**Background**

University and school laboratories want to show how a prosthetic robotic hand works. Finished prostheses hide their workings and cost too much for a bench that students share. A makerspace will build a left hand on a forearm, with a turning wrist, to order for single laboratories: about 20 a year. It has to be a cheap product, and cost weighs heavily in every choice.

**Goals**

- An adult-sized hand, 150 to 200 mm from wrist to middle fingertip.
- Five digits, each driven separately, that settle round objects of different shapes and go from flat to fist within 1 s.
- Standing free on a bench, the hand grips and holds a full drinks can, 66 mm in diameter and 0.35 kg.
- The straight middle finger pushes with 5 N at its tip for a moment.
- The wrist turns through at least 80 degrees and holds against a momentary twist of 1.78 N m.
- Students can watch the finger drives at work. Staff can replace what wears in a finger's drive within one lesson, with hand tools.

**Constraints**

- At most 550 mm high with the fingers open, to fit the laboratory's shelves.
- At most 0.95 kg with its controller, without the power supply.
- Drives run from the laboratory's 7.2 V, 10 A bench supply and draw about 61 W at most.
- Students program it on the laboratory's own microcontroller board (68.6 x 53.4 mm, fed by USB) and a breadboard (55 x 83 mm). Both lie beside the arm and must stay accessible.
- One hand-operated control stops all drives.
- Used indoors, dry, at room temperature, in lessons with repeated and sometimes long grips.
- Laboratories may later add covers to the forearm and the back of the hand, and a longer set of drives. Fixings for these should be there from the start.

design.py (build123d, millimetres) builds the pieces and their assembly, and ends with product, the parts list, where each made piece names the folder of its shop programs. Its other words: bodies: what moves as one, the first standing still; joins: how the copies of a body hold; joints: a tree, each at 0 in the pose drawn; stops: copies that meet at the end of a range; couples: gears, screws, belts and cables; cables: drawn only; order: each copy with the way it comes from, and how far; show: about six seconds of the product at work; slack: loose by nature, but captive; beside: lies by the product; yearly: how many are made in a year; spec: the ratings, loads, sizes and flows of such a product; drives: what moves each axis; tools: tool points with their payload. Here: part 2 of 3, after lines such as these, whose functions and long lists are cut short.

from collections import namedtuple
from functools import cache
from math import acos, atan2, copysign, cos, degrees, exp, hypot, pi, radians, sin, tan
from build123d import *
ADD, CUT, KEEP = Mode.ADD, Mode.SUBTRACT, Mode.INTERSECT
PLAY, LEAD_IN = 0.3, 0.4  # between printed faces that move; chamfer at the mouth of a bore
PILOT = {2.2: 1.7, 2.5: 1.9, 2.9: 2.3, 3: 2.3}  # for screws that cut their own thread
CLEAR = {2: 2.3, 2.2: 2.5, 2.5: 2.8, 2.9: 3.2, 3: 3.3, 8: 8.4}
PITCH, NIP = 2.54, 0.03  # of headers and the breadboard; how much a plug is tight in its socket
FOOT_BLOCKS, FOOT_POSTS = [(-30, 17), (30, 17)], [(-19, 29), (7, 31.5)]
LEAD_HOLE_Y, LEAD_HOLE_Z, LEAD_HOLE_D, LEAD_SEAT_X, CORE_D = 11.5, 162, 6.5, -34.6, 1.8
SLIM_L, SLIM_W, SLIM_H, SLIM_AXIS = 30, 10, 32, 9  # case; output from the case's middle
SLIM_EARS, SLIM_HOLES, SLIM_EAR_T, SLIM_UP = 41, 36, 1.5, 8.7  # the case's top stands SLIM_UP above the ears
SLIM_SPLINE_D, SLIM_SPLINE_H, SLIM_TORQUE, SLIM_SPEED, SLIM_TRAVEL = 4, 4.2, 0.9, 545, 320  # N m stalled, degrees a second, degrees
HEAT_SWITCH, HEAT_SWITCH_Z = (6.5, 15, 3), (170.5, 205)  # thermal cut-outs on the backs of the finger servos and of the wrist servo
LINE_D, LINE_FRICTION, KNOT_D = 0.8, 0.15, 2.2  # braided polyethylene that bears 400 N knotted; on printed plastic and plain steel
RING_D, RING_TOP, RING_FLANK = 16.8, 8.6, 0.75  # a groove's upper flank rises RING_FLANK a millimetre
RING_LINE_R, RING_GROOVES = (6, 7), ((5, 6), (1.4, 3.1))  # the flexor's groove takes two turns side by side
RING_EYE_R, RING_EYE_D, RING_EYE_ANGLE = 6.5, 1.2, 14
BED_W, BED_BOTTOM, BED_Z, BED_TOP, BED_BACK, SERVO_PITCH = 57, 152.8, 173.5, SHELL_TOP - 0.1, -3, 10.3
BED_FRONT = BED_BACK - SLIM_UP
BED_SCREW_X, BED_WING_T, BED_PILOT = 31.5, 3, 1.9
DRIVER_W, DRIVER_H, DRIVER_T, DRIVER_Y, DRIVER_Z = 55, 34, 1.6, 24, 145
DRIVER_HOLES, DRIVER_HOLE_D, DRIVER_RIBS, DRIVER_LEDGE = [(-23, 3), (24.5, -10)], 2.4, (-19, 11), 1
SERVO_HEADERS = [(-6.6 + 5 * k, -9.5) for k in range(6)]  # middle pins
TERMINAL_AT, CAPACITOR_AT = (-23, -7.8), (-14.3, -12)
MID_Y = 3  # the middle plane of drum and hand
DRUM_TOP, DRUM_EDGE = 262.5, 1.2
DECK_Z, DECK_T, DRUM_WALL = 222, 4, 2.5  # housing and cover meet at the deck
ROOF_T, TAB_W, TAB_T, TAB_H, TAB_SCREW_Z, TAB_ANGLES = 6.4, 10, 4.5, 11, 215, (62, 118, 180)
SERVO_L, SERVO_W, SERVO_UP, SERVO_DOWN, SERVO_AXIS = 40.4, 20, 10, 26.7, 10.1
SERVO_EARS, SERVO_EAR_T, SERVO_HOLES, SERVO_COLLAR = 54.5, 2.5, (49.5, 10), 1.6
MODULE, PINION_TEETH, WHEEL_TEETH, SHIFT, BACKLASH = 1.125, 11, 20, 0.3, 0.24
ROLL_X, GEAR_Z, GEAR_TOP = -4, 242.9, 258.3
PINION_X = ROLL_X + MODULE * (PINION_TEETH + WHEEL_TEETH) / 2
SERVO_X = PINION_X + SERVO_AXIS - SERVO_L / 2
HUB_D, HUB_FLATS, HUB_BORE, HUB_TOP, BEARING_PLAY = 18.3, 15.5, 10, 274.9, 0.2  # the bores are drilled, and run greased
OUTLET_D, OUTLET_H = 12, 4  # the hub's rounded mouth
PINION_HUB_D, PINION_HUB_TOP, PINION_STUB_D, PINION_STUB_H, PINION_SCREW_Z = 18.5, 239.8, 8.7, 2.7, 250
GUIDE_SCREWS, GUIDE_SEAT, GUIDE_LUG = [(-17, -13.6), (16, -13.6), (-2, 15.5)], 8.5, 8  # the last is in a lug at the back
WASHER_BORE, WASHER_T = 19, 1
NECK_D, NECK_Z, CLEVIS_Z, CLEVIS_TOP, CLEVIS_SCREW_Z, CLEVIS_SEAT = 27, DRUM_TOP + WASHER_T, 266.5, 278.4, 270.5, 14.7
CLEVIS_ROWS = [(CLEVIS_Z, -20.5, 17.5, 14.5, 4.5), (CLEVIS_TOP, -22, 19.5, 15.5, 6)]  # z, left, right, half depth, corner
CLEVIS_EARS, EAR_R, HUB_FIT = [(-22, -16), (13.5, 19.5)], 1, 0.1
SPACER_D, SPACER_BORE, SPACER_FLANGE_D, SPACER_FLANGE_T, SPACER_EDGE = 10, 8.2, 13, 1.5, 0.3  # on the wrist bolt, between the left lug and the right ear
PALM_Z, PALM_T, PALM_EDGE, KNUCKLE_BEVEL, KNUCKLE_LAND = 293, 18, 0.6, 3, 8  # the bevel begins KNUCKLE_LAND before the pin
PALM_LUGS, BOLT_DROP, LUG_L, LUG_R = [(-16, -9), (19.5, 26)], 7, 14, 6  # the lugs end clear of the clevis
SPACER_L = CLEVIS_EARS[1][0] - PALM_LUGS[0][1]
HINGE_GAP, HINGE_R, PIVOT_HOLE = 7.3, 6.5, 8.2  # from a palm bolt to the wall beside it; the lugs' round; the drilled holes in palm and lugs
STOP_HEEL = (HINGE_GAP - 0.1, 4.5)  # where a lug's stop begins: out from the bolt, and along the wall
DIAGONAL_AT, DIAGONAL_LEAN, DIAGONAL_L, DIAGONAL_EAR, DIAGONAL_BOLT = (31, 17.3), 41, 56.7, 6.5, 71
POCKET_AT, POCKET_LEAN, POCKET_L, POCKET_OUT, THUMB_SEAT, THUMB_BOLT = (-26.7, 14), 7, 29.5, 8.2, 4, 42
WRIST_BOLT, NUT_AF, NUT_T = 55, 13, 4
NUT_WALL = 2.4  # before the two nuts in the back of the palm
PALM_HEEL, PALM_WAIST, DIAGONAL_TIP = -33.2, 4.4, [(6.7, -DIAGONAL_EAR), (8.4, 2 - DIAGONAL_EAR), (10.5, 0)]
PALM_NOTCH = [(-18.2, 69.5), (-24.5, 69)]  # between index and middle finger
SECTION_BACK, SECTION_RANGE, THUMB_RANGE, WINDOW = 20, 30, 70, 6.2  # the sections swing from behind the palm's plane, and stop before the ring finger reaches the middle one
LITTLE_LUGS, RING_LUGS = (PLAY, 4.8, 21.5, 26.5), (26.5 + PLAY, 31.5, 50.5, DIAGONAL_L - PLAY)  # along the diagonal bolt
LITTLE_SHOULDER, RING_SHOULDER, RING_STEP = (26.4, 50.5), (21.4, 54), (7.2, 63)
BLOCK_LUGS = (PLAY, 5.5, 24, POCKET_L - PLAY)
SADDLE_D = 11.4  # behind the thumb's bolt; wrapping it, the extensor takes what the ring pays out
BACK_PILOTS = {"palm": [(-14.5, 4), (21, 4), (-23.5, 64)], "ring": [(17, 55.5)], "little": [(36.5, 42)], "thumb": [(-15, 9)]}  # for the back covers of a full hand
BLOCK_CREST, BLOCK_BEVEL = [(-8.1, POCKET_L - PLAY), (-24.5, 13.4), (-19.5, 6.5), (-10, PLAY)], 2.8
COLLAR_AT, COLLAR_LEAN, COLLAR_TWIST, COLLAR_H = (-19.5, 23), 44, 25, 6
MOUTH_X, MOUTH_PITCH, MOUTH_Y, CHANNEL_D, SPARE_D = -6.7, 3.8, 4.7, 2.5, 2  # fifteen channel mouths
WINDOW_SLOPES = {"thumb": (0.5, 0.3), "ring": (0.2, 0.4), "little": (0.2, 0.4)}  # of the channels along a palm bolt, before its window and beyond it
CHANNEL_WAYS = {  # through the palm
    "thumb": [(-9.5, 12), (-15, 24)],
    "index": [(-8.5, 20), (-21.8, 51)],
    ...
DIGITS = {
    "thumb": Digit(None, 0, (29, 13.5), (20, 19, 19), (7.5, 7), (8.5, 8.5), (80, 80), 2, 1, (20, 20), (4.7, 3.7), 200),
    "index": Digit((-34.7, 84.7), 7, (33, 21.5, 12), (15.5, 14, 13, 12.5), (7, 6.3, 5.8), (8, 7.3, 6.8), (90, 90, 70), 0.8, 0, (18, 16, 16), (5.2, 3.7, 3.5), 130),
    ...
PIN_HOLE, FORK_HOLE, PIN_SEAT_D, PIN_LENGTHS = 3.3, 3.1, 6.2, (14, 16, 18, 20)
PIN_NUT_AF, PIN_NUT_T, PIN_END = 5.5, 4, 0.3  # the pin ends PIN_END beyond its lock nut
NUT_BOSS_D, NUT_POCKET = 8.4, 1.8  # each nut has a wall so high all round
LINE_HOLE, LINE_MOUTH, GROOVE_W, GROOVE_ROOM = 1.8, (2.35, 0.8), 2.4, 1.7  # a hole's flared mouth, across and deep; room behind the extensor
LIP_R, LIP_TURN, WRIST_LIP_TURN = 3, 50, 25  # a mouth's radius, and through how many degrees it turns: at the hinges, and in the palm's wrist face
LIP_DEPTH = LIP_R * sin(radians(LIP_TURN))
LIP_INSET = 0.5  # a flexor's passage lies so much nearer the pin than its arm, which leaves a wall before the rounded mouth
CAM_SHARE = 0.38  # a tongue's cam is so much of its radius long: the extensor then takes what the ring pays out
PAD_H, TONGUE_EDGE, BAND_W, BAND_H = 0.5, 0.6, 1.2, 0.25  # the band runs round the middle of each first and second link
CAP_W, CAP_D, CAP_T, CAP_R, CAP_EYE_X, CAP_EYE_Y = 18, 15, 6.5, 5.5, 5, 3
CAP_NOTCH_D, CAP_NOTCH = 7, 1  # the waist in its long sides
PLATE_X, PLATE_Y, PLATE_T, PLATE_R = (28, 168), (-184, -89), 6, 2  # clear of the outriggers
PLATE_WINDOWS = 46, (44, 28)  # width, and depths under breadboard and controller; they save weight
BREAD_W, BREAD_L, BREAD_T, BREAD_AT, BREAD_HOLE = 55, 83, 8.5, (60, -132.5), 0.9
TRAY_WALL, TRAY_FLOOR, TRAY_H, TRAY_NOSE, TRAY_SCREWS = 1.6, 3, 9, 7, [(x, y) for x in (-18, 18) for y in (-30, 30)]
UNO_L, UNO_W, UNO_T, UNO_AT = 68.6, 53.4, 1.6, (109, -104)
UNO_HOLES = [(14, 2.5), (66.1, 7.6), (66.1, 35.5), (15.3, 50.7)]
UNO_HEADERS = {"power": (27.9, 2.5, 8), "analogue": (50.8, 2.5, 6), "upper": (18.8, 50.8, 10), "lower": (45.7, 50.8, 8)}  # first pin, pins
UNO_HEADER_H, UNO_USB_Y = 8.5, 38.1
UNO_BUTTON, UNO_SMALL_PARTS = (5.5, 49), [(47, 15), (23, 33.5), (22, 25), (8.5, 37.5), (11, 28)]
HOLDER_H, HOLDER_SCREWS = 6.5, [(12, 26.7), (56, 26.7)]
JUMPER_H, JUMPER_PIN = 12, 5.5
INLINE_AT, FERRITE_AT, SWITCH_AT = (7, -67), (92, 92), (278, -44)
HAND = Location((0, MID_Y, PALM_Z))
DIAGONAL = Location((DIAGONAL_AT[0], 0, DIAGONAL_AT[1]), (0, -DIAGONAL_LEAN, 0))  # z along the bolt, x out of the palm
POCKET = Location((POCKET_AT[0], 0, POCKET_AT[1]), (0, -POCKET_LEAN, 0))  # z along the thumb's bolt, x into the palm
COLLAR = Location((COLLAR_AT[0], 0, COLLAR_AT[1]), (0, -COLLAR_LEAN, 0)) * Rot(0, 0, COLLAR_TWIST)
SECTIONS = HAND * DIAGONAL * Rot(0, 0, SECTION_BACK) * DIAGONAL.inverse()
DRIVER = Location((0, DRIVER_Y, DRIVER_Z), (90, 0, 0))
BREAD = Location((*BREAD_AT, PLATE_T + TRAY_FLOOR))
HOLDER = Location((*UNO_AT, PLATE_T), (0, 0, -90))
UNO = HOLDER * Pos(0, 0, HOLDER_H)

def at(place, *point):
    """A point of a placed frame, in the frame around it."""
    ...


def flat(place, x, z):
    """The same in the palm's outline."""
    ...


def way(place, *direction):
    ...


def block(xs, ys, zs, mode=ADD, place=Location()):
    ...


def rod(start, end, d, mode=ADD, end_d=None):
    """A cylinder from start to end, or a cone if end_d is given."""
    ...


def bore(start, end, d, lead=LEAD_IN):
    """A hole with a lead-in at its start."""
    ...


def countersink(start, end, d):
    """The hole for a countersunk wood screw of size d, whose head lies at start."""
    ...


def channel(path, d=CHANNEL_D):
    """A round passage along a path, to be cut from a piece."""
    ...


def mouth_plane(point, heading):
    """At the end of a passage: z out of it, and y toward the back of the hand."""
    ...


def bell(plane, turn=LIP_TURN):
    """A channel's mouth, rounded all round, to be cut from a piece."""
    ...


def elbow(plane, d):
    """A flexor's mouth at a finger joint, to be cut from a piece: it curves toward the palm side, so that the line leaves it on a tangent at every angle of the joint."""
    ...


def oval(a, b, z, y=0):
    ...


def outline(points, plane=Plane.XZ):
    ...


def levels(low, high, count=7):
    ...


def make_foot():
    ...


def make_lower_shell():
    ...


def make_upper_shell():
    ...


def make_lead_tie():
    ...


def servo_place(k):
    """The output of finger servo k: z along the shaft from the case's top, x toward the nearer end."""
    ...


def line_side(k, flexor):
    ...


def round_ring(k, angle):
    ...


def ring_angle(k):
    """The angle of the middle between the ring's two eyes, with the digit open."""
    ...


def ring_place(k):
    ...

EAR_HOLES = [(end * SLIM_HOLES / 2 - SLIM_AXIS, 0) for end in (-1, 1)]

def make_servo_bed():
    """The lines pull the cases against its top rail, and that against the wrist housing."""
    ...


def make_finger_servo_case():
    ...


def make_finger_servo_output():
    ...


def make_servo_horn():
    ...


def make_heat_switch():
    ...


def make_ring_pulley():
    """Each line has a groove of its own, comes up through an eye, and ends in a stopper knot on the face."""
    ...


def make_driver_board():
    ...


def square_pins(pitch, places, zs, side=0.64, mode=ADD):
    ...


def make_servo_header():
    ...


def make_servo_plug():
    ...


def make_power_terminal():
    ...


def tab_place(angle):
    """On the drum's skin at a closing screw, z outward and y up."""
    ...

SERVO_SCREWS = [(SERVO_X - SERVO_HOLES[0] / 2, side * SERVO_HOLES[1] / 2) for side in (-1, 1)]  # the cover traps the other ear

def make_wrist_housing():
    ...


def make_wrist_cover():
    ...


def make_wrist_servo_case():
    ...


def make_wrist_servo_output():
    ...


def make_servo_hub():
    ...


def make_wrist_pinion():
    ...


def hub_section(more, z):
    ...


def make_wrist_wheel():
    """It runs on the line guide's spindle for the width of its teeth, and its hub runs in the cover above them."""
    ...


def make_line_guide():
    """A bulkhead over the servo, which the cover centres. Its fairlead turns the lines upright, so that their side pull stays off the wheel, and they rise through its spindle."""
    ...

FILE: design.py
def make_thrust_washer():
    with BuildPart() as washer:
        rod((0, 0, 0), (0, 0, WASHER_T), NECK_D)
        rod((0, 0, 0), (0, 0, WASHER_T), WASHER_BORE, CUT)
    return washer.part


def clevis_section(z, left, right, depth, corner):
    front = [(left, corner - depth), (left + corner, -depth), (right - corner, -depth), (right, corner - depth)]
    return outline(front + [(x, -y) for x, y in front[::-1]], Plane.XY.offset(z))


def make_clevis():
    """The flat tops of its ears are the palm's only seat. The bolt has room in all its holes, and clamps each lug to its ear against the spacer."""
    bolt, roof = PALM_Z - BOLT_DROP, HUB_TOP + HUB_FIT
    with BuildPart() as clevis:
        loft([clevis_section(*row) for row in CLEVIS_ROWS])
        rod((ROLL_X, 0, NECK_Z), (ROLL_X, 0, CLEVIS_Z), NECK_D)
        for left, right in CLEVIS_EARS:
            with BuildSketch(Plane.YZ.offset(left)) as ear:
                Polygon((-PALM_T / 2, CLEVIS_TOP), (PALM_T / 2, CLEVIS_TOP), (PALM_T / 2, PALM_Z), (-PALM_T / 2, PALM_Z), align=None)
                fillet(ear.vertices().group_by(Axis.Y)[-1], EAR_R)
            extrude(amount=right - left)
            bore((right, 0, bolt), (left, 0, bolt), CLEAR[8])
        extrude(hub_section(HUB_FIT, NECK_Z).moved(Pos(ROLL_X, 0, 0)), amount=roof - NECK_Z, mode=CUT)
        loft([hub_section(more, NECK_Z + z).moved(Pos(ROLL_X, 0, 0)) for more, z in ((HUB_FIT + LEAD_IN, 0), (0, LEAD_IN + HUB_FIT))], mode=CUT)
        rod((ROLL_X, 0, roof), (ROLL_X, 0, CLEVIS_TOP), OUTLET_D + 0.4, CUT, OUTLET_D + 5)
        rod((ROLL_X, 0, CLEVIS_SCREW_Z), (ROLL_X, 20, CLEVIS_SCREW_Z), PILOT[2.9], CUT)  # its screw pins the hub
        rod((ROLL_X, CLEVIS_SEAT, CLEVIS_SCREW_Z), (ROLL_X, 20, CLEVIS_SCREW_Z), 6, CUT)
    return clevis.part


def make_wrist_spacer():
    """It takes the wrist bolt's pull across the window, so that ears and lugs are squeezed and not bent; the lines pass its waist."""
    with BuildPart() as spacer:
        rod((0, 0, 0), (0, 0, SPACER_L), SPACER_D)
        for z in (0, SPACER_L - SPACER_FLANGE_T):
            rod((0, 0, z), (0, 0, z + SPACER_FLANGE_T), SPACER_FLANGE_D)
        for end in (0, -1):
            chamfer(spacer.faces().sort_by(Axis.Z)[end].edges(), SPACER_EDGE)
        rod((0, 0, 0), (0, 0, SPACER_L), SPACER_BORE, CUT)
    return spacer.part


# Digits; each link has its lower pin along x at the origin, and z along its length


def knuckle_place(name):
    """The digit's first pin, in the piece that carries it."""
    digit = DIGITS[name]
    if name == "thumb":
        return COLLAR * Pos(0, 0, digit.radii[0] + PLAY)
    return Location((digit.at[0], PALM_T / 2 - digit.backs[0], digit.at[1]), (0, -digit.lean, 0))


def link_place(name, k):
    carrier = {"thumb": HAND * POCKET, "ring": SECTIONS, "little": SECTIONS}.get(name, HAND)
    return carrier * knuckle_place(name) * Pos(0, 0, sum(DIGITS[name].lengths[:k]))


def grip(name, k):
    """Across the seats of a pin's head and nut."""
    return pin_length(name, k) - PIN_NUT_T - PIN_END


def pin_side(name, k):
    """Pins go in from the thumb's side, but for the middle knuckle, where the index is in the way."""
    return 1 if (name, k) == ("middle", 0) else -1


def pin_length(name, k):
    return DIGITS[name].pins[k]


def line_at(name, k, row):
    """The y of the taut flexor (row -1) or extensor (1) at pin k; the two arms are as the ring's two radii."""
    return row * DIGITS[name].arms[k] * RING_LINE_R[row < 0] / RING_LINE_R[True]


def hole_at(name, k, row, d):
    """The y of that line's passage beside the pin; it is d across, and the line lies on its palm side."""
    return line_at(name, k, row) + abs(row) * (d - LINE_D) / 2 + LIP_INSET * (row < 0)


def groove(name, k, place):
    """Cuts a tongue's groove and the pin's hole; it leaves a cam for the extensor, which points to the tongue's tip, and whose front holds the flexor at its arm."""
    r, width, arm = DIGITS[name].radii[k], DIGITS[name].widths[k] / 4, line_at(name, k, 1)
    with BuildSketch(Plane(place * Plane.YZ.location)) as slot:
        with Locations((arm + GROOVE_ROOM - 10, 0)):
            Rectangle(20, 2 * (r + PLAY))
        with Locations((0, cam_tip(name, k) / 2)):
            SlotCenterToCenter(r * CAM_SHARE, 2 * arm - LINE_D, rotation=90, mode=CUT)
        with Locations((line_at(name, k, -1) + arm, 0)):
            Circle(arm - LINE_D / 2, mode=CUT)
    extrude(slot.sketch, amount=GROOVE_W / 2, both=True, mode=CUT)
    rod(at(place, -width, 0, 0), at(place, width, 0, 0), PIN_HOLE, CUT)


def cam_tip(name, k):
    """The z of the middle of the cam's far end: a knuckle's tongue points up, a link's down."""
    return DIGITS[name].radii[k] * CAM_SHARE * (-1 if k else 1)


def flexor_hole(start, end, both):
    """From the throat at start to that at end, with a rounded mouth at the first or at both."""
    run = (Vector(end) - Vector(start)).normalized()
    low, high = (Vector(point) + (run.cross(Vector(1, 0, 0)) - Vector(0, 1, 0)) * (LIP_R + LINE_HOLE / 2) for point in (start, end))
    with BuildSketch(mouth_plane(low, run)) as section:
        Circle(LINE_HOLE / 2)
    extrude(section.sketch, amount=(high - low).length, mode=CUT)
    add([elbow(mouth_plane(*mouth), LINE_HOLE) for mouth in [(low, -run), (high, run)][: 1 + both]], mode=CUT)


def extensor_hole(start, end):
    """Flared at both ends; the line does its bending on the cams."""
    rod(start, end, LINE_HOLE, CUT)
    for mouth, other in ((Vector(start), Vector(end)), (Vector(end), Vector(start))):
        rod(mouth, mouth + (other - mouth).normalized() * LINE_MOUTH[1], LINE_MOUTH[0], CUT, LINE_HOLE - 0.1)


def tongue(r, back, width):
    """Round on the palm side; its square back corner is the stop at straight."""
    with BuildPart() as part:
        with BuildSketch(Plane.YZ):
            with BuildLine():
                Polyline((0, r), (back, r), (back, -r - 2), (-r, -r - 2), (-r, 0))
                RadiusArc((-r, 0), (0, r), r)
            make_face()
        extrude(amount=width / 2, both=True)
        chamfer([edge for edge in part.edges().filter_by(Plane.YZ) if edge.center().Z > 0 or edge.center().Y < 1 - r], TONGUE_EDGE)
    return part.part


def knuckle(name):
    """Bevels the piece in work, so that the finger can close, and adds the digit's first tongue."""
    digit, place = DIGITS[name], knuckle_place(name)
    r, back, width = digit.radii[0], digit.backs[0], digit.widths[0] / 2
    if name != "thumb":
        front, top = back - PALM_T, -r - PLAY
        bevel = [(front - (front + KNUCKLE_LAND) * u, top + KNUCKLE_BEVEL * v) for u, v in ((-0.5, 0.5), (1.5, 0.5), (-0.5, -1.5))]
        extrude(outline(bevel, Plane(place * Plane.YZ.location)), amount=width + 1.5, both=True, mode=CUT)
    add(tongue(r, back, width).moved(place))
    groove(name, 0, place)


def link_section(z, width, front, back):
    return oval(width / 2, (front + back) / 2, z, (back - front) / 2)


def link(name, k):
    """Link k of a digit: forks at both ends of the first, a tongue below on the others, a flat top on the last."""
    digit = DIGITS[name]
    last = k == len(digit.lengths) - 1
    length, back, (w0, w1), r0 = digit.lengths[k], digit.backs[k], digit.widths[k : k + 2], digit.radii[k]
    r1 = r0 if last else digit.radii[k + 1]
    bulge, top = digit.bulge / (1 + k), length if last else length + r1
    with BuildSketch(Plane.YZ) as side:
        with BuildLine():
            Polyline((0, -r0), (back, -r0), (back, top), (-r0 - 4 if last else 0, top))
            if last:
                Polyline((-r0 - 4, top), (-r0 - 4, r0 + 4), (-r0, r0), (-r0, 0))
            else:
                RadiusArc((0, top), (-r1, length), -r1)
                Polyline((-r1, length), (-r1, length - r1), (-r0 - 3, length / 2), (-r0, r0), (-r0, 0))
            RadiusArc((-r0, 0), (0, -r0), -r0)
        make_face()
    with BuildPart() as part:
        middle = (top - r0) / 2
        rows = [(-r0 - 1, w0 - bulge, r0 - 0.2), (middle, (w0 + w1) / 2 + bulge, (r0 + r1 + bulge) / 2 + 0.1), (top + 1, w1 - bulge * (not last), r1 - 0.2)]
        loft([link_section(z, width, front + digit.fuller, back + 0.4) for z, width, front in rows])
        if not last:
            extrude(link_section(middle, rows[1][1] + 2 * BAND_H, rows[1][2] + digit.fuller + BAND_H, back + 0.4 + BAND_H), amount=BAND_W / 2, both=True)
        extrude(side.sketch, amount=w0, both=True, mode=KEEP)
        if k == 0 and name != "thumb":  # the pad
            with BuildSketch(Plane.XZ):
                with Locations((0, length / 2 + 1)):
                    RectangleRounded(w1 * 0.45, (length - r0 - r1) * 0.55, 1)
            extrude(amount=rows[1][2] + PAD_H)
        forks = [(0, -1, k)] * (k == 0) + [(length, 1, k + 1)] * (not last)
        for z, out, pin in forks:
            gap, reach, seat = digit.widths[pin] / 4 + 0.25, digit.radii[pin] + PLAY, grip(name, pin) / 2
            head = pin_side(name, pin)
            rod((-head * (gap - 0.5), 0, z), (-head * (seat + NUT_POCKET), 0, z), NUT_BOSS_D + 1, end_d=NUT_BOSS_D)
            block((-gap, gap), (-15, 15), (z - out * reach, z + out * reach), CUT)
            rod((head * seat, 0, z), (head * 15, 0, z), PIN_SEAT_D, CUT)
            with BuildSketch(Plane.YZ.offset(-head * seat)) as pocket:  # keeps the nut from turning
                with Locations((0, z)):
                    RegularPolygon(PIN_NUT_AF / 2 + 0.05, 6, major_radius=False)
            extrude(pocket.sketch, amount=10, dir=(-head, 0, 0), mode=CUT)
            for side_x in (-1, 1):
                lead_in = [(gap - 0.1, reach - 1.1), (gap - 0.1, reach), (gap + 0.7, reach)]
                extrude(outline([(side_x * u, z + out * v) for u, v in lead_in]), amount=15, both=True, mode=CUT)  # leads the tongue in
            rod((-15, 0, z), (15, 0, z), FORK_HOLE, CUT)
        if k:
            for side_x in (-1, 1):
                block((side_x * w0 / 4, side_x * 15), (-15, 15), (-r0 - 1, r0 + PLAY), CUT)
            groove(name, k, Location())
        end = (0, CAP_EYE_Y, top + 0.1) if last else (0, hole_at(name, k + 1, 1, LINE_HOLE), length - r1 - PLAY / 2)
        extensor_hole((0, hole_at(name, k, 1, LINE_HOLE), r0 + PLAY / 2), end)
        end = (0, -CAP_EYE_Y, top + 1) if last else (0, hole_at(name, k + 1, -1, LINE_HOLE), length - r1 - PLAY - LIP_DEPTH)
        flexor_hole((0, hole_at(name, k, -1, LINE_HOLE), r0 + PLAY + LIP_DEPTH), end, not last)
    return part.part


def make_thumb_first_link():
    return link("thumb", 0)


def make_thumb_end_link():
    return link("thumb", 1)


def make_index_first_link():
    return link("index", 0)


def make_index_second_link():
    return link("index", 1)


def make_index_end_link():
    return link("index", 2)


def make_middle_first_link():
    return link("middle", 0)


def make_middle_second_link():
    return link("middle", 1)


def make_middle_end_link():
    return link("middle", 2)


def make_ring_first_link():
    return link("ring", 0)


def make_ring_second_link():
    return link("ring", 1)


def make_ring_end_link():
    return link("ring", 2)


def make_little_first_link():
    return link("little", 0)


def make_little_second_link():
    return link("little", 1)


def make_little_end_link():
    return link("little", 2)


def make_finger_cap():
    """The line stop and adjuster, which only the lines hold: each comes up its own hole, is woven through two eyes, drawn taut by its tail and hitched."""
    with BuildPart() as cap:
        with BuildSketch():
            RectangleRounded(CAP_W, CAP_D, CAP_R)
        extrude(amount=CAP_T)
        fillet(cap.faces().sort_by(Axis.Z)[0].edges(), 2)
        chamfer(cap.faces().sort_by(Axis.Z)[-1].edges(), 1.3)
        with GridLocations(0, CAP_D + CAP_NOTCH_D - 2 * CAP_NOTCH, 1, 2):
            Hole(CAP_NOTCH_D / 2)
        for y in (-CAP_EYE_Y, CAP_EYE_Y):
            for zs in ((0, 1.2), (CAP_T - 1.4, CAP_T)):  # the line lies in these from eye to eye
                block((-CAP_EYE_X, CAP_EYE_X), (y - 1, y + 1), zs, CUT)
            for x in (-CAP_EYE_X, 0, CAP_EYE_X):
                rod((x, y, 0), (x, y, CAP_T), 2.2, CUT)
    return cap.part


# Palm; its pieces are drawn upright, with the wrist face at z = 0


def window_middle(name):
    lugs = {"ring": RING_LUGS, "little": LITTLE_LUGS, "thumb": BLOCK_LUGS}[name]
    return (lugs[1] + lugs[2]) / 2


def knuckle_mouth(name, row):
    """Where a channel ends under a knuckle; row is -1 for the flexor, whose rounded mouth follows, and 1 for the extensor."""
    return at(knuckle_place(name), 0, hole_at(name, 0, row, CHANNEL_D), -DIGITS[name].radii[0] - PLAY - (LIP_DEPTH if row < 0 else -0.5))


def knuckle_elbow(name):
    place = knuckle_place(name)
    return elbow(Plane(knuckle_mouth(name, -1), way(place, 1, 0, 0), way(place, 0, 0, 1)), CHANNEL_D)


@cache
def palm_channel(name, row):
    """From throat to throat; a spare one runs from face to face."""
    x, y = MOUTH_X + list(DIGITS).index(name) * MOUTH_PITCH, row * MOUTH_Y
    if name in WINDOW_SLOPES:
        place, out = (POCKET, -1) if name == "thumb" else (DIAGONAL, 1)
        heading = way(place, out, 0, WINDOW_SLOPES[name][0]).normalized()
        end = at(place, -out * HINGE_GAP, y, window_middle(name) - WINDOW_SLOPES[name][0]) - heading * (LIP_DEPTH if row else -1)
    else:
        end, heading = knuckle_mouth(name, row), way(knuckle_place(name), 0, 0, 1)
    start = (x, y, LIP_R * sin(radians(WRIST_LIP_TURN)) if row else -0.5)
    between = [(u, y + (end.Y - y) * (v / end.Z) ** 3, v) for u, v in CHANNEL_WAYS[name]]
    return Edge.make_spline([Vector(p) for p in [start, *between, end]], [Vector(0, 0, 1), heading])


@cache
def branch_channel(name, row):
    """From the window of a section or of the thumb block to its knuckle."""
    place, out, rise = (Location(), -1, 1) if name == "thumb" else (DIAGONAL, 1, 0)
    heading = way(place, out, 0, WINDOW_SLOPES[name][1]).normalized()
    start = at(place, out * WINDOW, row * MOUTH_Y, window_middle(name) + rise) + heading * LIP_DEPTH
    return Edge.make_spline([start, knuckle_mouth(name, row)], [heading, way(knuckle_place(name), 0, 0, 1)])


def palm_channels(name):
    """Cuts a digit's three channels through the palm; the middle one is spare, for sensor wires."""
    cuts = [channel(palm_channel(name, 0), SPARE_D)]
    for path in (palm_channel(name, row) for row in (-1, 1)):
        cuts += [channel(path), bell(mouth_plane(path @ 0, -(path % 0)), WRIST_LIP_TURN + 5)]
        if name in WINDOW_SLOPES:
            cuts += [bell(mouth_plane(path @ 1, path % 1))]
    add(cuts if name in WINDOW_SLOPES else [*cuts, knuckle_elbow(name)], mode=CUT)


def branch_channels(name):
    """Cuts both lines' channels through a section or the thumb block."""
    paths = [branch_channel(name, row) for row in (-1, 1)]
    add([*map(channel, paths), *[bell(mouth_plane(path @ 0, -(path % 0))) for path in paths], knuckle_elbow(name)], mode=CUT)


def nut_slot(place, z):
    """Takes a thin M8 nut from the back of the palm, on the bolt that is z of place."""
    half = NUT_AF / 2 + 0.15
    corner = half * tan(radians(30))
    slot = [(-half, PALM_T), (-half, -corner), (0, -2 * corner), (half, -corner), (half, PALM_T)]
    extrude(outline(slot, Plane(place * Pos(0, 0, z))), amount=NUT_T + PLAY, dir=way(place, 0, 0, 1), mode=CUT)


def back_pilots(name):
    for x, z in BACK_PILOTS[name]:
        rod((x, PALM_T / 2, z), (x, PALM_T / 2 - 4, z), PILOT[2.9], CUT)


def make_palm():
    half, right = PALM_T / 2, PALM_LUGS[1][1]
    with BuildPart() as palm:
        corners = [(PALM_HEEL, 0), (right, 0), (right, PALM_WAIST)]
        corners += [flat(DIAGONAL, x, z) for x, z in (*DIAGONAL_TIP, (-HINGE_GAP, 0), (-HINGE_GAP, DIAGONAL_L), (WINDOW, DIAGONAL_L))]
        corners += [*crest("middle"), *PALM_NOTCH, *crest("index")]
        corners += [flat(POCKET, x, z) for x, z in ((-POCKET_OUT, POCKET_L), (HINGE_GAP, POCKET_L), (HINGE_GAP, 0), (-POCKET_OUT, 0))]
        extrude(outline(corners), amount=half, both=True)
        chamfer(palm.faces().sort_by(Axis.Y)[0].edges(), PALM_EDGE)
        for left, right in PALM_LUGS:
            with BuildSketch(Plane.YZ.offset(left)) as lug:
                Polygon((-half, 1), (-half, -LUG_L), (half, -LUG_L), (half, 1), align=None)
                fillet(lug.vertices().group_by(Axis.Y)[0], LUG_R)
            extrude(amount=right - left)
            bore((right, 0, -BOLT_DROP), (left, 0, -BOLT_DROP), CLEAR[8])
        knuckle("index")
        knuckle("middle")
        bore(at(DIAGONAL, 0, 0, -DIAGONAL_EAR), at(DIAGONAL, 0, 0, DIAGONAL_BOLT - DIAGONAL_EAR + 0.8), PIVOT_HOLE)
        nut_slot(DIAGONAL, DIAGONAL_L + NUT_WALL)
        with BuildSketch(Plane(POCKET * Pos(0, 0, -THUMB_SEAT))):  # eight-sided, so that its roof prints without support
            RegularPolygon(6.7, 8, major_radius=False, rotation=22.5)
        extrude(amount=-12, mode=CUT)
        bore(at(POCKET, 0, 0, -THUMB_SEAT), at(POCKET, 0, 0, THUMB_BOLT - THUMB_SEAT + 0.8), PIVOT_HOLE)
        nut_slot(POCKET, POCKET_L + NUT_WALL)
        for name in DIGITS:
            palm_channels(name)
        back_pilots("palm")
    return palm.part


def hinge_lugs(place, out, lugs, back, front):
    """Rounds a piece's two lugs about the bolt that is z of place, clear of the palm's wall, leaves a heel as a stop at each end of its swing, and opens the window between them."""
    r, stop, ends = HINGE_R, STOP_HEEL[0], (180 - back, 180 + front)
    polar = lambda angle, reach=r, along=0: (out * (reach * cos(radians(angle)) - along * sin(radians(angle))), reach * sin(radians(angle)) + along * cos(radians(angle)))
    rear, fore = ([polar(angle), polar(angle, stop, side * STOP_HEEL[1]), polar(angle, stop, side * 14), (-out * 12, -side * 18)] for angle, side in zip(ends, (-1, 1)))
    with BuildSketch(Plane(place * Pos(0, 0, lugs[0] - 1))) as relief:
        with BuildLine():
            ThreePointArc(rear[0], polar(sum(ends) / 2), fore[0])
            Polyline(*fore, *rear[::-1])
        make_face()
    extrude(relief.sketch, amount=lugs[3] - lugs[0] + 2, dir=way(place, 0, 0, 1), mode=CUT)
    for z, inward in ((lugs[0], 1), (lugs[3], -1)):  # lead-ins
        corner = [(-out * (r - 0.5), z - inward * 0.1), (-out * (r + 3), z - inward * 0.1), (-out * (r + 3), z + inward * 2)]
        extrude(outline(corner, Plane(place * Plane.XZ.location)), amount=PALM_T, both=True, mode=CUT)
    block((-WINDOW - 3 * (out > 0), WINDOW + 3 * (out < 0)), (-PALM_T, PALM_T), lugs[1:3], CUT, place)
    bore(at(place, 0, 0, lugs[0]), at(place, 0, 0, lugs[3]), PIVOT_HOLE)


def palm_section(name, lugs, corners):
    with BuildPart() as section:
        extrude(outline([flat(DIAGONAL, -HINGE_GAP - 1, lugs[3]), flat(DIAGONAL, -HINGE_GAP - 1, lugs[0]), *corners]), amount=PALM_T / 2, both=True)
        chamfer(section.faces().sort_by(Axis.Y)[0].edges(), PALM_EDGE)
        hinge_lugs(DIAGONAL, 1, lugs, SECTION_BACK, SECTION_RANGE - SECTION_BACK)
        knuckle(name)
        branch_channels(name)
        back_pilots(name)
    return section.part


def crest(name):
    """The two corners of the face that a knuckle stands on."""
    digit = DIGITS[name]
    return [flat(knuckle_place(name), side * (digit.widths[0] / 2 + 0.2), -digit.radii[0] - PLAY) for side in (1, -1)]


def make_ring_section():
    return palm_section("ring", RING_LUGS, [flat(DIAGONAL, 7.7, RING_LUGS[0]), RING_SHOULDER, *crest("ring"), RING_STEP, flat(DIAGONAL, 5, RING_LUGS[3])])


def make_little_section():
    return palm_section("little", LITTLE_LUGS, [flat(DIAGONAL, 11.5, LITTLE_LUGS[0]), *crest("little"), LITTLE_SHOULDER, flat(DIAGONAL, 13.5, LITTLE_LUGS[3])])


def make_thumb_block():
    thumb = DIGITS["thumb"]
    with BuildPart() as part:
        extrude(outline([(HINGE_GAP + 1, BLOCK_LUGS[0]), (HINGE_GAP + 1, BLOCK_LUGS[3]), *BLOCK_CREST]), amount=PALM_T / 2, both=True)
        chamfer([edge for edge in part.edges().filter_by(Plane.XZ) if edge.center().X < -14 and edge.center().Z < 12], BLOCK_BEVEL)
        extrude(link_section(0, thumb.widths[0], thumb.radii[0] + 1, thumb.backs[0]).moved(COLLAR), amount=COLLAR_H, dir=way(COLLAR, 0, 0, -1))
        knuckle("thumb")
        block((-50, 20), (-PALM_T / 2, PALM_T / 2), (0, 50), KEEP)
        hinge_lugs(Location(), -1, BLOCK_LUGS, 0, THUMB_RANGE)
        branch_channels("thumb")
        with BuildSketch(Plane.XY.offset(BLOCK_LUGS[1])):
            Circle(SADDLE_D / 2)
            Circle(PIVOT_HOLE / 2, mode=CUT)
            Rectangle(SADDLE_D, SADDLE_D, align=(Align.CENTER, Align.MIN), mode=KEEP)
        extrude(amount=BLOCK_LUGS[2] - BLOCK_LUGS[1])
        back_pilots("thumb")
    return part.part


# Bench controller


def plate_screws():
    return [at(BREAD, x, y, 0) for x, y in TRAY_SCREWS] + [at(HOLDER, x, y, TRAY_FLOOR) for x, y in HOLDER_SCREWS]


def make_board_plate():
    with BuildPart() as plate:
        with BuildSketch():
            with Locations((sum(PLATE_X) / 2, sum(PLATE_Y) / 2)):
                RectangleRounded(PLATE_X[1] - PLATE_X[0], PLATE_Y[1] - PLATE_Y[0], PLATE_R)
            with Locations([(p.X, p.Y) for p in plate_screws()]):
                Circle(PILOT[2.5] / 2, mode=CUT)
            for middle, depth in zip((at(BREAD, 0, 0, 0), at(HOLDER, 34, 26.7, 0)), PLATE_WINDOWS[1]):
                with Locations((middle.X, middle.Y)):
                    RectangleRounded(PLATE_WINDOWS[0], depth, PLATE_R, mode=CUT)
        extrude(amount=PLATE_T)
    return plate.part


def make_breadboard_tray():
    x, y = BREAD_W / 2 + PLAY, BREAD_L / 2 + PLAY
    with BuildPart() as tray:
        block((-x - TRAY_WALL, x + TRAY_WALL), (-y - TRAY_NOSE, y + TRAY_WALL), (0, TRAY_H))
        fillet(tray.edges().filter_by(Axis.Z), 1.5)
        block((-x, x), (-y, y), (TRAY_FLOOR, TRAY_H), CUT)
        chamfer(tray.faces().sort_by(Axis.Z)[-1].inner_wires().edges(), LEAD_IN)
        for side in (-1, 1):
            block((side * 2, side * 21), (-y - TRAY_NOSE, -y - 2), (2, 5), CUT)
        for k in (-1, 0, 1):
            rod((k * 24.5, -y - TRAY_NOSE / 2, TRAY_H - 2), (k * 24.5, -y - TRAY_NOSE / 2, TRAY_H), 2.5, CUT)
        for u, v in TRAY_SCREWS:
            countersink((u, v, TRAY_FLOOR - 0.1), (u, v, 0), 2.5)
    return tray.part


def bread_hole(column, row):
    """Columns 1 to 5 are a strip, 8 and 9 the rails, negative on the left; rows count from the back."""
    return copysign(abs(column) + 0.5, column) * PITCH, (15.5 - row) * PITCH


def make_breadboard():
    holes = [bread_hole(side * c, row) for side in (-1, 1) for c in (1, 2, 3, 4, 5, 8, 9) for row in range(1, 31) if c < 8 or row % 6]
    face = Face(Wire.make_rect(BREAD_W, BREAD_L), [Wire.make_rect(BREAD_HOLE, BREAD_HOLE, Plane((x, y, 0))) for x, y in holes])
    with BuildPart() as board:
        extrude(face, amount=BREAD_T, dir=(0, 0, 1), clean=False)
        block((-1.4, 1.4), (-39, 39), (BREAD_T - 2.5, BREAD_T), CUT)
    return board.part


def make_potentiometer():
    with BuildPart() as body:
        block((-4.8, 4.8), (-5.5, 5.5), (0, 5))
        fillet(body.edges().filter_by(Axis.Z), 0.8)
        square_pins(PITCH, (-1, 0, 1), (-4, 0), BREAD_HOLE + NIP)
        rod((0, 0, 5), (0, 0, 13), 8.4, end_d=7)
        block((-0.5, 0.5), (-4, 4), (12, 13), CUT)
    return body.part


def make_jumper_end():
    with BuildPart() as end:
        rod((0, 0, 0), (0, 0, JUMPER_H), 2.4)
        square_pins(0, (0,), (-JUMPER_PIN, 0), BREAD_HOLE + NIP)
    return end.part


def make_controller_holder():
    with BuildPart() as holder:
        block((-2, UNO_L + 5), (-2.5, UNO_W + 2.5), (0, HOLDER_H))
        fillet(holder.edges().filter_by(Axis.Z), 2.5)
        block((1, UNO_L - 1), (0.5, UNO_W - 0.5), (TRAY_FLOOR, HOLDER_H), CUT)
        for x, y in UNO_HOLES:
            rod((x, y, 0), (x, y, HOLDER_H), 6)
            rod((x, y, 0.8), (x, y, HOLDER_H), PILOT[2.2], CUT)
        for ys in ((9, 22), (25, 33), (43, 51)):
            block((UNO_L + 1.5, UNO_L + 5), ys, (2, 4.6), CUT)
        for x, y in HOLDER_SCREWS:
            countersink((x, y, TRAY_FLOOR - 0.1), (x, y, 0), 2.5)
    return holder.part


def make_controller_board():
    with BuildPart() as board:
        with BuildSketch():
            Polygon((0, 0), (66, 0), (66, 2.5), (UNO_L, 5), (UNO_L, 38), (66, 40.5), (66, 52), (64.5, UNO_W), (0, UNO_W), align=None)
            with Locations(UNO_HOLES):
                Circle(1.6, mode=CUT)
        extrude(amount=UNO_T)
    return board.part


def make_controller_header(pins):
    with BuildPart() as header:
        block((-PITCH / 2, (pins - 0.5) * PITCH), (-1.25, 1.25), (0, UNO_HEADER_H))
        with BuildSketch(Plane.XY.offset(UNO_HEADER_H)):
            with Locations([(k * PITCH, 0) for k in range(pins)]):
                Rectangle(BREAD_HOLE, BREAD_HOLE)
        extrude(amount=-JUMPER_PIN - 0.5, mode=CUT)
    return header.part


def make_controller_chip(side):
    with BuildPart() as chip:
        block((-side / 2, side / 2), (-side / 2, side / 2), (0, 1.4))
        chamfer(chip.faces().sort_by(Axis.Z)[-1].edges(), 0.3)
    return chip.part


def make_controller_jack():
    with BuildPart() as jack:
        block((-1.8, 1.7), (-4.5, 4.5), (0, 11))
        block((1.7, 11.5), (-4, 4), (0, 6.5))
        rod((1.7, 0, 6.5), (11.5, 0, 6.5), 8)
        rod((-1.8, 0, 6.5), (8, 0, 6.5), 6.3, CUT)
    return jack.part


def make_controller_capacitor():
    with BuildPart() as can:
        rod((0, 0, 0), (0, 0, 5.5), 6.3)
        fillet(can.faces().sort_by(Axis.Z)[-1].edges(), 0.5)
    return can.part


def make_controller_button():
    with BuildPart() as button:
        block((-3, 3), (-3, 3), (0, 2.5))
        rod((0, 0, 2.5), (0, 0, 3.5), 3.5)
    return button.part


def make_controller_programming_header():
    with BuildPart() as header:
        block((-2.5, 2.5), (-3.8, 3.8), (0, 2.5))
        with Locations((0, 0, 5.5)):
            with GridLocations(PITCH, PITCH, 2, 3):
                Box(0.64, 0.64, 6)
    return header.part


def make_controller_usb_socket():
    with BuildPart() as socket:  # USB micro-B
        block((-1, 4.5), (-3.75, 3.75), (0, 2.6))
        block((-1, 3.5), (-3.45, 3.45), (0.4, 2.2), CUT)
    return socket.part


def make_usb_plug():
    with BuildPart() as plug:  # USB micro-B
        block((-30, -6), (-5.5, 5.5), (-2.2, 4.8))
        fillet(plug.edges(), 1.8)
        block((-7, 3.5), (-3.45, 3.45), (0.4 - NIP / 2, 2.2 + NIP / 2))
        rod((-29, 0, 1.3), (-38, 0, 1.3), 6.4, end_d=4.8)
    return plug.part


def make_ferrite():
    with BuildPart() as ferrite:
        block((-8, 8), (-4.5, 4.5), (0, 9))
        fillet(ferrite.edges().filter_by(Axis.X), 3)
        rod((-8, 0, 4.5), (8, 0, 4.5), 4.2, CUT)
    return ferrite.part


def make_inline_connector():
    with BuildPart() as connector:  # a latched pair, drawn mated
        block((-8, 8), (-6.5, 6.5), (0, 7.5))
        block((-8, -1), (-7.5, 7.5), (0, 8.5))
        block((-3, 6), (-2, 2), (7.5, 10))
    return connector.part


def make_stop_switch():
    with BuildPart() as switch:
        block((-22, 22), (-9, 9), (0, 13))
        fillet(switch.edges().filter_by(Axis.Z), 6)
        chamfer(switch.faces().sort_by(Axis.Z)[-1].edges(), 1.5)
        extrude(outline([(-7, 13), (7, 13), (7, 16), (0, 14), (-7, 13.8)]), amount=4.5, both=True)
    return switch.part


# Standard fasteners


def make_cap_screw(length):
    with BuildPart() as screw:  # ISO 4762, M8
        rod((0, 0, -length), (0, 0, 0), 8)
        rod((0, 0, 0), (0, 0, 8), 13)
        chamfer(screw.edges().group_by(Axis.Z)[-1] + screw.edges().group_by(Axis.Z)[0], 0.6)
        with BuildSketch(Plane.XY.offset(8)):
            RegularPolygon(3, 6, major_radius=False)
        extrude(amount=-4.4, mode=CUT)
    return screw.part

def cross_recess(d, top):
    for xs, ys in ((0.5, 0.11), (0.11, 0.5)):
        block((-xs * d, xs * d), (-ys * d, ys * d), (top - 0.4 * d, top), CUT)


def make_pan_screw(d, length, tapping=False):
    head, height = (1.9 * d, 0.83 * d) if tapping else {2: (4, 1.6), 3: (5.6, 2.4)}[d]
    tip, point = (0.8 * d, 0.1 * d) if tapping else (0.12 * d, 0.38 * d)
    with BuildPart() as screw:
        revolve(outline([(0, -length), (point, -length), (d / 2, tip - length), (d / 2, 0), (head / 2, 0), (head / 2, height / 2), (head * 0.3, height), (0, height)]), Axis.Z)
        cross_recess(d, height)
    return screw.part


def make_wood_screw(d, length):
    with BuildPart() as screw:
        revolve(outline([(0, -length), (0.1, -length), (d / 2, 1.2 * d - length), (d / 2, -d / 2), (d, 0), (0, 0)]), Axis.Z)
        cross_recess(d, 0)
    return screw.part


def make_bolt_nut():
    with BuildPart() as nut:  # ISO 4035, M8
        with BuildSketch():
            RegularPolygon(NUT_AF / 2, 6, major_radius=False)
            Circle(4, mode=CUT)
        extrude(amount=NUT_T)
    return nut.part


def make_pin_nut():
    with BuildPart() as nut:  # ISO 10511, M3
        with BuildSketch():
            RegularPolygon(PIN_NUT_AF / 2, 6, major_radius=False)
        extrude(amount=2.4)
        rod((0, 0, 2.4), (0, 0, PIN_NUT_T), 5.2)
        chamfer(nut.edges().group_by(Axis.Z)[-1], 0.4)
        rod((0, 0, 0), (0, 0, PIN_NUT_T), 3, CUT)
    return nut.part


# Where the copies stand

WRIST, ROLL, PINION = (Pos(x, MID_Y, 0) for x in (0, ROLL_X, PINION_X))
WRIST_SERVO = Pos(PINION_X, MID_Y, DECK_Z)
HEAT_SWITCHES = [Location(((k - 2) * SERVO_PITCH, BED_FRONT + SLIM_H, HEAT_SWITCH_Z[0]), (-90, 0, 0)) for k in range(5)]
HEAT_SWITCHES += [Location((SERVO_X, MID_Y + SERVO_W / 2, HEAT_SWITCH_Z[1]), (-90, 0, 0))]
WRIST_BOLT_PLACE = HAND * Location((PALM_LUGS[1][1], 0, -BOLT_DROP), (0, 90, 0))
ON_DRIVER, ON_UNO = DRIVER * Pos(0, 0, DRIVER_T), UNO * Pos(0, 0, UNO_T)
INLINE, FERRITE, SWITCH = Pos(*INLINE_AT), Location((*FERRITE_AT, 0), (0, 0, -20)), Location((*SWITCH_AT, 0), (0, 0, -15))
USB = ON_UNO * Pos(0, UNO_USB_Y)
OVER = Rot(180, 0, 0)
PINS = [(name, k) for name, digit in DIGITS.items() for k in range(len(digit.lengths))]


def pin_place(name, k):
    """Under the head."""
    side = pin_side(name, k)
    return link_place(name, k) * Location((side * grip(name, k) / 2, 0, 0), (0, side * 90, 0))


def pin_places(length):
    return [pin_place(*pin) for pin in PINS if pin_length(*pin) == length]


def cap_place(name):
    return link_place(name, len(DIGITS[name].lengths))


def bread(column, row):
    return at(BREAD, *bread_hole(column, row), BREAD_T)


def uno(header, pin):
    x, y, _ = UNO_HEADERS[header]
    return at(ON_UNO, x + pin * PITCH, y, UNO_HEADER_H)


# Jumpers: colour, the two sockets, and the top of the loop between them
JUMPERS = [
    ("red", uno("power", 4), bread(-9, 20), (72, -120, 96)),  # 5 V to the rail
    ("teal", uno("power", 5), bread(-8, 22), (88, -114, 74)),  # ground to the rail
    ("red", bread(-9, 26), bread(-5, 24), (49, -115, 102)),  # 5 V to the potentiometer
    ("teal", bread(-8, 27), bread(-5, 26), (24, -115, 107)),  # ground to the potentiometer
    ("yellow", uno("analogue", 0), bread(-5, 25), (92, -138, 58)),  # wiper to A0
    ("orange", uno("upper", 8), bread(4, 3), (130, -126, 62)),  # the signal from D9
    ("red", bread(-9, 10), bread(9, 2), (66, -102, 80)),  # 5 V from rail to rail
    ("teal", bread(-8, 14), bread(8, 5), (76, -110, 88)),  # ground from rail to rail
]
TAILS = [("orange", bread(1, 3), (44, -88, 84)), ("teal", bread(-8, 2), (29, -88, 36))]  # signal and ground to the in-line plug
JUMPER_ENDS = [end for _, a, b, _ in JUMPERS for end in (a, b)] + [end for _, end, _ in TAILS]

if __name__ == "__main__":
    slim_case, slim_output, horn, ring, cap = make_finger_servo_case(), make_finger_servo_output(), make_servo_horn(), make_ring_pulley(), make_finger_cap()
    header, plug, jumper_end, capacitor = make_servo_header(), make_servo_plug(), make_jumper_end(), make_controller_capacitor()
    pin = {length: make_pan_screw(3, length) for length in PIN_LENGTHS}
    pin_nut, bolt_nut, horn_screw = make_pin_nut(), make_bolt_nut(), make_pan_screw(2, 8)
    small_screw, guide_screw, large_screw = (make_pan_screw(d, length, True) for d, length in ((2.2, 6.5), (2.2, 13), (2.9, 9.5)))
    foot_screw, sunk_screw = make_wood_screw(3, 12), make_wood_screw(2.5, 8)
    eight, small_part = make_controller_header(8), make_controller_chip(3.5)
    heat_switch = make_heat_switch()
    assembly = Compound(children=[
        Pos(0, 0, 0) * make_foot(),  # Foot-1
        Pos(0, 0, 0) * make_lower_shell(),  # Lower shell-1
        Pos(0, 0, 0) * make_upper_shell(),  # Upper shell-1
        *[Pos(x, y, PLAY) * OVER * foot_screw for x, y in FOOT_BLOCKS + FOOT_POSTS],  # Foot screw
        Pos(LEAD_SEAT_X, LEAD_HOLE_Y, LEAD_HOLE_Z) * make_lead_tie(),  # Lead tie-1
        DRIVER * make_driver_board(),  # Driver board-1
        *[ON_DRIVER * Pos(x, y) * small_screw for x, y in DRIVER_HOLES],  # Driver screw
        *[ON_DRIVER * Pos(x, y) * header for x, y in SERVO_HEADERS],  # Servo header
        *[ON_DRIVER * Pos(x, y) * plug for x, y in SERVO_HEADERS],  # Servo plug
        ON_DRIVER * Pos(*TERMINAL_AT) * make_power_terminal(),  # Power terminal-1
        Pos(0, 0, 0) * make_servo_bed(),  # Servo bed-1
        *[Location((side * BED_SCREW_X, BED_BACK - BED_WING_T, BED_Z), (90, 0, 0)) * large_screw for side in (-1, 1)],  # Bed screw
        *[servo_place(k) * slim_case for k in range(5)],  # Finger servo case
        *[ring_place(k) * slim_output for k in range(5)],  # Finger servo output
        *[place * heat_switch for place in HEAT_SWITCHES],  # Heat switch
        *[servo_place(k) * Pos(x, y, -SLIM_UP - SLIM_EAR_T) * OVER * small_screw for k in range(5) for x, y in EAR_HOLES],  # Ear screw
        *[ring_place(k) * horn for k in range(5)],  # Servo horn
        *[ring_place(k) * ring for k in range(5)],  # Ring pulley
        *[ring_place(k) * Pos(0, 0, RING_TOP) * horn_screw for k in range(5)],  # Horn screw
        WRIST * make_wrist_housing(),  # Wrist housing-1
        WRIST * make_wrist_cover(),  # Wrist cover-1
        *[WRIST * tab_place(angle) * sunk_screw for angle in TAB_ANGLES],  # Drum screw
        WRIST_SERVO * make_wrist_servo_case(),  # Wrist servo case-1
        WRIST_SERVO * make_wrist_servo_output(),  # Wrist servo output-1
        *[WRIST * Pos(x, y, DECK_Z + SERVO_EAR_T) * large_screw for x, y in SERVO_SCREWS],  # Wrist servo screw
        WRIST * make_line_guide(),  # Line guide-1
        *[WRIST * Pos(x, y, DECK_Z + GUIDE_SEAT) * guide_screw for x, y in GUIDE_SCREWS],  # Guide screw
        WRIST_SERVO * make_servo_hub(),  # Servo hub-1
        PINION * make_wrist_pinion(),  # Wrist pinion-1
        PINION * Pos(0, 0, PINION_SCREW_Z) * pin[16],  # Pinion screw-1
        ROLL * make_wrist_wheel(),  # Wrist wheel-1
        ROLL * Pos(0, 0, DRUM_TOP) * make_thrust_washer(),  # Thrust washer-1
        WRIST * make_clevis(),  # Clevis-1
        ROLL * Location((0, CLEVIS_SEAT, CLEVIS_SCREW_Z), (-90, 0, 0)) * large_screw,  # Clevis screw-1
        HAND * make_palm(),  # Palm-1
        WRIST_BOLT_PLACE * make_cap_screw(WRIST_BOLT),  # Wrist bolt-1
        HAND * Location((PALM_LUGS[0][1], 0, -BOLT_DROP), (0, 90, 0)) * make_wrist_spacer(),  # Wrist spacer-1
        HAND * DIAGONAL * Pos(0, 0, -DIAGONAL_EAR) * OVER * make_cap_screw(DIAGONAL_BOLT),  # Diagonal bolt-1
        HAND * POCKET * Pos(0, 0, -THUMB_SEAT) * OVER * make_cap_screw(THUMB_BOLT),  # Thumb bolt-1
        HAND * Location((CLEVIS_EARS[0][0], 0, -BOLT_DROP), (0, -90, 90)) * bolt_nut,  # Bolt nut-1
        HAND * DIAGONAL * Location((0, 0, DIAGONAL_L + NUT_WALL), (0, 0, 90)) * bolt_nut,  # Bolt nut-2
        HAND * POCKET * Location((0, 0, POCKET_L + NUT_WALL), (0, 0, 90)) * bolt_nut,  # Bolt nut-3
        SECTIONS * make_ring_section(),  # Ring section-1
        SECTIONS * make_little_section(),  # Little section-1
        HAND * POCKET * make_thumb_block(),  # Thumb block-1
        link_place("thumb", 0) * make_thumb_first_link(),  # Thumb first link-1
        link_place("thumb", 1) * make_thumb_end_link(),  # Thumb end link-1
        link_place("index", 0) * make_index_first_link(),  # Index first link-1
        link_place("index", 1) * make_index_second_link(),  # Index second link-1
        link_place("index", 2) * make_index_end_link(),  # Index end link-1
        link_place("middle", 0) * make_middle_first_link(),  # Middle first link-1
        link_place("middle", 1) * make_middle_second_link(),  # Middle second link-1
        link_place("middle", 2) * make_middle_end_link(),  # Middle end link-1
        link_place("ring", 0) * make_ring_first_link(),  # Ring first link-1
        link_place("ring", 1) * make_ring_second_link(),  # Ring second link-1
        link_place("ring", 2) * make_ring_end_link(),  # Ring end link-1
        link_place("little", 0) * make_little_first_link(),  # Little first link-1
        link_place("little", 1) * make_little_second_link(),  # Little second link-1
        link_place("little", 2) * make_little_end_link(),  # Little end link-1
        *[cap_place(name) * cap for name in DIGITS],  # Finger cap
        *[place * pin[14] for place in pin_places(14)],  # Pin screw 14
        *[place * pin[16] for place in pin_places(16)],  # Pin screw 16
        *[place * pin[18] for place in pin_places(18)],  # Pin screw 18
        *[place * pin[20] for place in pin_places(20)],  # Pin screw 20
        *[pin_place(name, k) * Location((0, 0, -grip(name, k)), (180, 0, 90)) * pin_nut for name, k in PINS],  # Pin nut
        Pos(0, 0, 0) * make_board_plate(),  # Board plate-1
        Pos(*BREAD_AT, PLATE_T) * make_breadboard_tray(),  # Breadboard tray-1
        HOLDER * make_controller_holder(),  # Controller holder-1
        *[Pos(point) * Pos(0, 0, -0.1) * sunk_screw for point in plate_screws()],  # Plate screw
        BREAD * make_breadboard(),  # Breadboard-1
        Pos(bread(-2, 25)) * make_potentiometer(),  # Potentiometer-1
        UNO * make_controller_board(),  # Controller board-1
        *[ON_UNO * Pos(x, y) * small_screw for x, y in UNO_HOLES[:3]],  # Controller screw
        *[ON_UNO * Pos(*UNO_HEADERS[name][:2]) * eight for name in ("power", "lower")],  # Controller header 8
        ON_UNO * Pos(*UNO_HEADERS["analogue"][:2]) * make_controller_header(6),  # Controller header 6-1
        ON_UNO * Pos(*UNO_HEADERS["upper"][:2]) * make_controller_header(10),  # Controller header 10-1
        ON_UNO * Location((44, 24, 0), (0, 0, 45)) * make_controller_chip(8),  # Controller chip-1
        ON_UNO * Pos(7, 19) * make_controller_chip(6),  # Controller regulator-1
        *[ON_UNO * Pos(x, y) * small_part for x, y in UNO_SMALL_PARTS],  # Controller small part
        ON_UNO * Pos(*UNO_BUTTON) * make_controller_button(),  # Controller button-1
        ON_UNO * Pos(0, 8.5) * make_controller_jack(),  # Controller jack-1
        *[ON_UNO * Pos(x, 10) * capacitor for x in (18, 25)],  # Controller capacitor
        ON_UNO * Pos(64.5, 27.5) * make_controller_programming_header(),  # Controller programming header-1
        USB * make_controller_usb_socket(),  # Controller USB socket-1
        USB * make_usb_plug(),  # USB plug-1
        *[Pos(point) * jumper_end for point in JUMPER_ENDS],  # Jumper end
        FERRITE * make_ferrite(),  # Ferrite-1
        INLINE * make_inline_connector(),  # In-line connector-1
        SWITCH * make_stop_switch(),  # Stop switch-1
    ])


# Names of copies and bodies


def copies(piece, count, first=1):
    return [f"{piece}-{k}" for k in range(first, first + count)]


def link_name(name, k):
    return f"{name} {'end' if k == len(DIGITS[name].lengths) - 1 else ('first', 'second')[k]} link"


def joint_name(name, k):
    return f"{name} {'end joint' if k == len(DIGITS[name].lengths) - 1 else ('knuckle', 'second joint')[k]}"


def copy_of(body):
    return f"{body.capitalize()}-1"


def pin_copies(name, k):
    """A pin's screw and its nut."""
    length = pin_length(name, k)
    return [f"Pin screw {length}-{[pin for pin in PINS if pin_length(*pin) == length].index((name, k)) + 1}", f"Pin nut-{PINS.index((name, k)) + 1}"]


def fork_pins(name, k):
    """The pins that a link's forks hold."""
    return [pin for pin in ([k + 1] if k else [0, 1]) if (name, pin) in PINS]


def link_copies(name, k):
    return [copy_of(link_name(name, k)), *[copy for pin in fork_pins(name, k) for copy in pin_copies(name, pin)]]


CARRIERS = {"thumb": "thumb block", "index": "hand", "middle": "hand", "ring": "ring section", "little": "little section"}
PALM_HINGES = {"thumb": (HAND * POCKET, 1, THUMB_RANGE), "ring": (HAND * DIAGONAL, -1, SECTION_RANGE), "little": (HAND * DIAGONAL, -1, SECTION_RANGE)}
FISTS = {"thumb": (80, 72), "index": (90, 90, 70), "middle": (90, 90, 70), "ring": (90, 88, 66), "little": (90, 75, 55)}  # the joints' angles in the fist, where the caps face the palm
ROLL_RATIO = WHEEL_TEETH / PINION_TEETH
LINE_PULL = SLIM_TORQUE / RING_LINE_R[True] * 1000  # N
PALM_ARM = MOUTH_Y + (CHANNEL_D - LINE_D) / 2  # a taut flexor lies on the palm side of its channels


def take_up(reach, arm, angle):
    """The flexor that a joint gives up as it bends: the line lies on two rounded mouths, whose faces are reach from the pin, and spans the rest straight."""
    half, bend = radians(angle / 2), LIP_R + LINE_D / 2
    return 2 * ((reach + LIP_DEPTH) * (1 - cos(half)) + (arm + bend) * sin(half) - bend * half)


def ring_turn(name):
    """Degrees of the servo from the open digit to the closed one."""
    line = sum(take_up(r + PLAY, arm - LIP_INSET, angle) for r, arm, angle in zip(DIGITS[name].radii, DIGITS[name].arms, FISTS[name]))
    if name in PALM_HINGES:
        start = 0 if name == "thumb" else -SECTION_BACK
        before, after = (take_up((HINGE_GAP + WINDOW) / 2, PALM_ARM, start + angle) for angle in (0, PALM_HINGES[name][2]))
        line += after - before
    return degrees(line / RING_LINE_R[True])


def knuckle_torque(name):
    """N m at the straight knuckle with the servo stalled, after the friction in all the flexor's bends."""
    return LINE_PULL * exp(-LINE_FRICTION * radians(DIGITS[name].bends)) * DIGITS[name].arms[0] / 1000


# Lines and cables


def cable(d, finish, *legs):
    """Each leg is a body and its points; a point may be given with its direction."""
    stops = [(body, *(point if len(point) == 2 else (point, None))) for body, *points in legs for point in [p if isinstance(p, tuple) else tuple(p) for p in points]]
    spots = [Vector(point) for _, point, _ in stops]
    runs = [(b - a).normalized() / (b - a).length for a, b in zip(spots, spots[1:])]
    headings = [Vector(given) if given is not None else runs[max(k - 1, 0)] + runs[min(k, len(runs) - 1)] for k, (_, _, given) in enumerate(stops)]
    through = [[stop[0], [round(v, 2) for v in spot], [round(v, 3) for v in heading.normalized()]] for stop, spot, heading in zip(stops, spots, headings)]
    return {"d": d, "finish": finish, "through": through}


def along(place, path, count):
    return [(at(place, *(path @ t)), way(place, *(path % t))) for t in levels(0, 1, count)]


UP, DOWN, FRONT, BACK = (0, 0, 1), (0, 0, -1), (0, -1, 0), (0, 1, 0)
LINE_COLOURS = ("#8fae5a plastic", "orange plastic")  # extensor and flexor
LINE_TAILS = {  # the free ends beyond the caps, flexor and extensor
    "thumb": ([(-122, 0, 364), (-151, 0, 342), (-182, 0, 306), (-205, 0, 295)], [(-115, 6, 365), (-122, 6, 340), (-112, 6, 314), (-90, 6, 301), (-65, 6, 299)]),
    "index": ([(-60, 0, 462), (-88, 0, 488)], [(-54, 8, 465), (-69, 8, 488)]),
    "middle": ([(-26, 0, 479), (-48, 0, 489), (-90, 0, 490), (-124, 0, 482), (-144, 0, 468)], [(-22, 8, 475), (-37, 8, 494)]),
    "ring": ([(15, 28, 463), (5, 28, 484), (-7, 28, 496)], [(6, 35, 446), (-14, 35, 459), (-46, 35, 467)]),
    "little": ([(32, 25, 417), (25, 21, 428)], [(48, 32, 432), (76, 32, 495)]),
}


def eye_angle(k, flexor):
    return ring_angle(k) + line_side(k, flexor) * RING_EYE_ANGLE


def in_eye(k, flexor, z):
    return at(round_ring(k, eye_angle(k, flexor)), RING_EYE_R, 0, z), BACK


def knot(k, name, flexor):
    return cable(KNOT_D, LINE_COLOURS[flexor], (f"{name} pulley", in_eye(k, flexor, RING_TOP + KNOT_D), in_eye(k, flexor, RING_TOP)))


def through_mouth(name, k, row):
    """A line's points as it enters a link from pin k: y, and how far from the pin."""
    face, hole = DIGITS[name].radii[k], hole_at(name, k, row, LINE_HOLE)
    return [(line_at(name, k, row), face), (hole - PLAY, face + LIP_DEPTH)] if row < 0 else [(hole, face)]
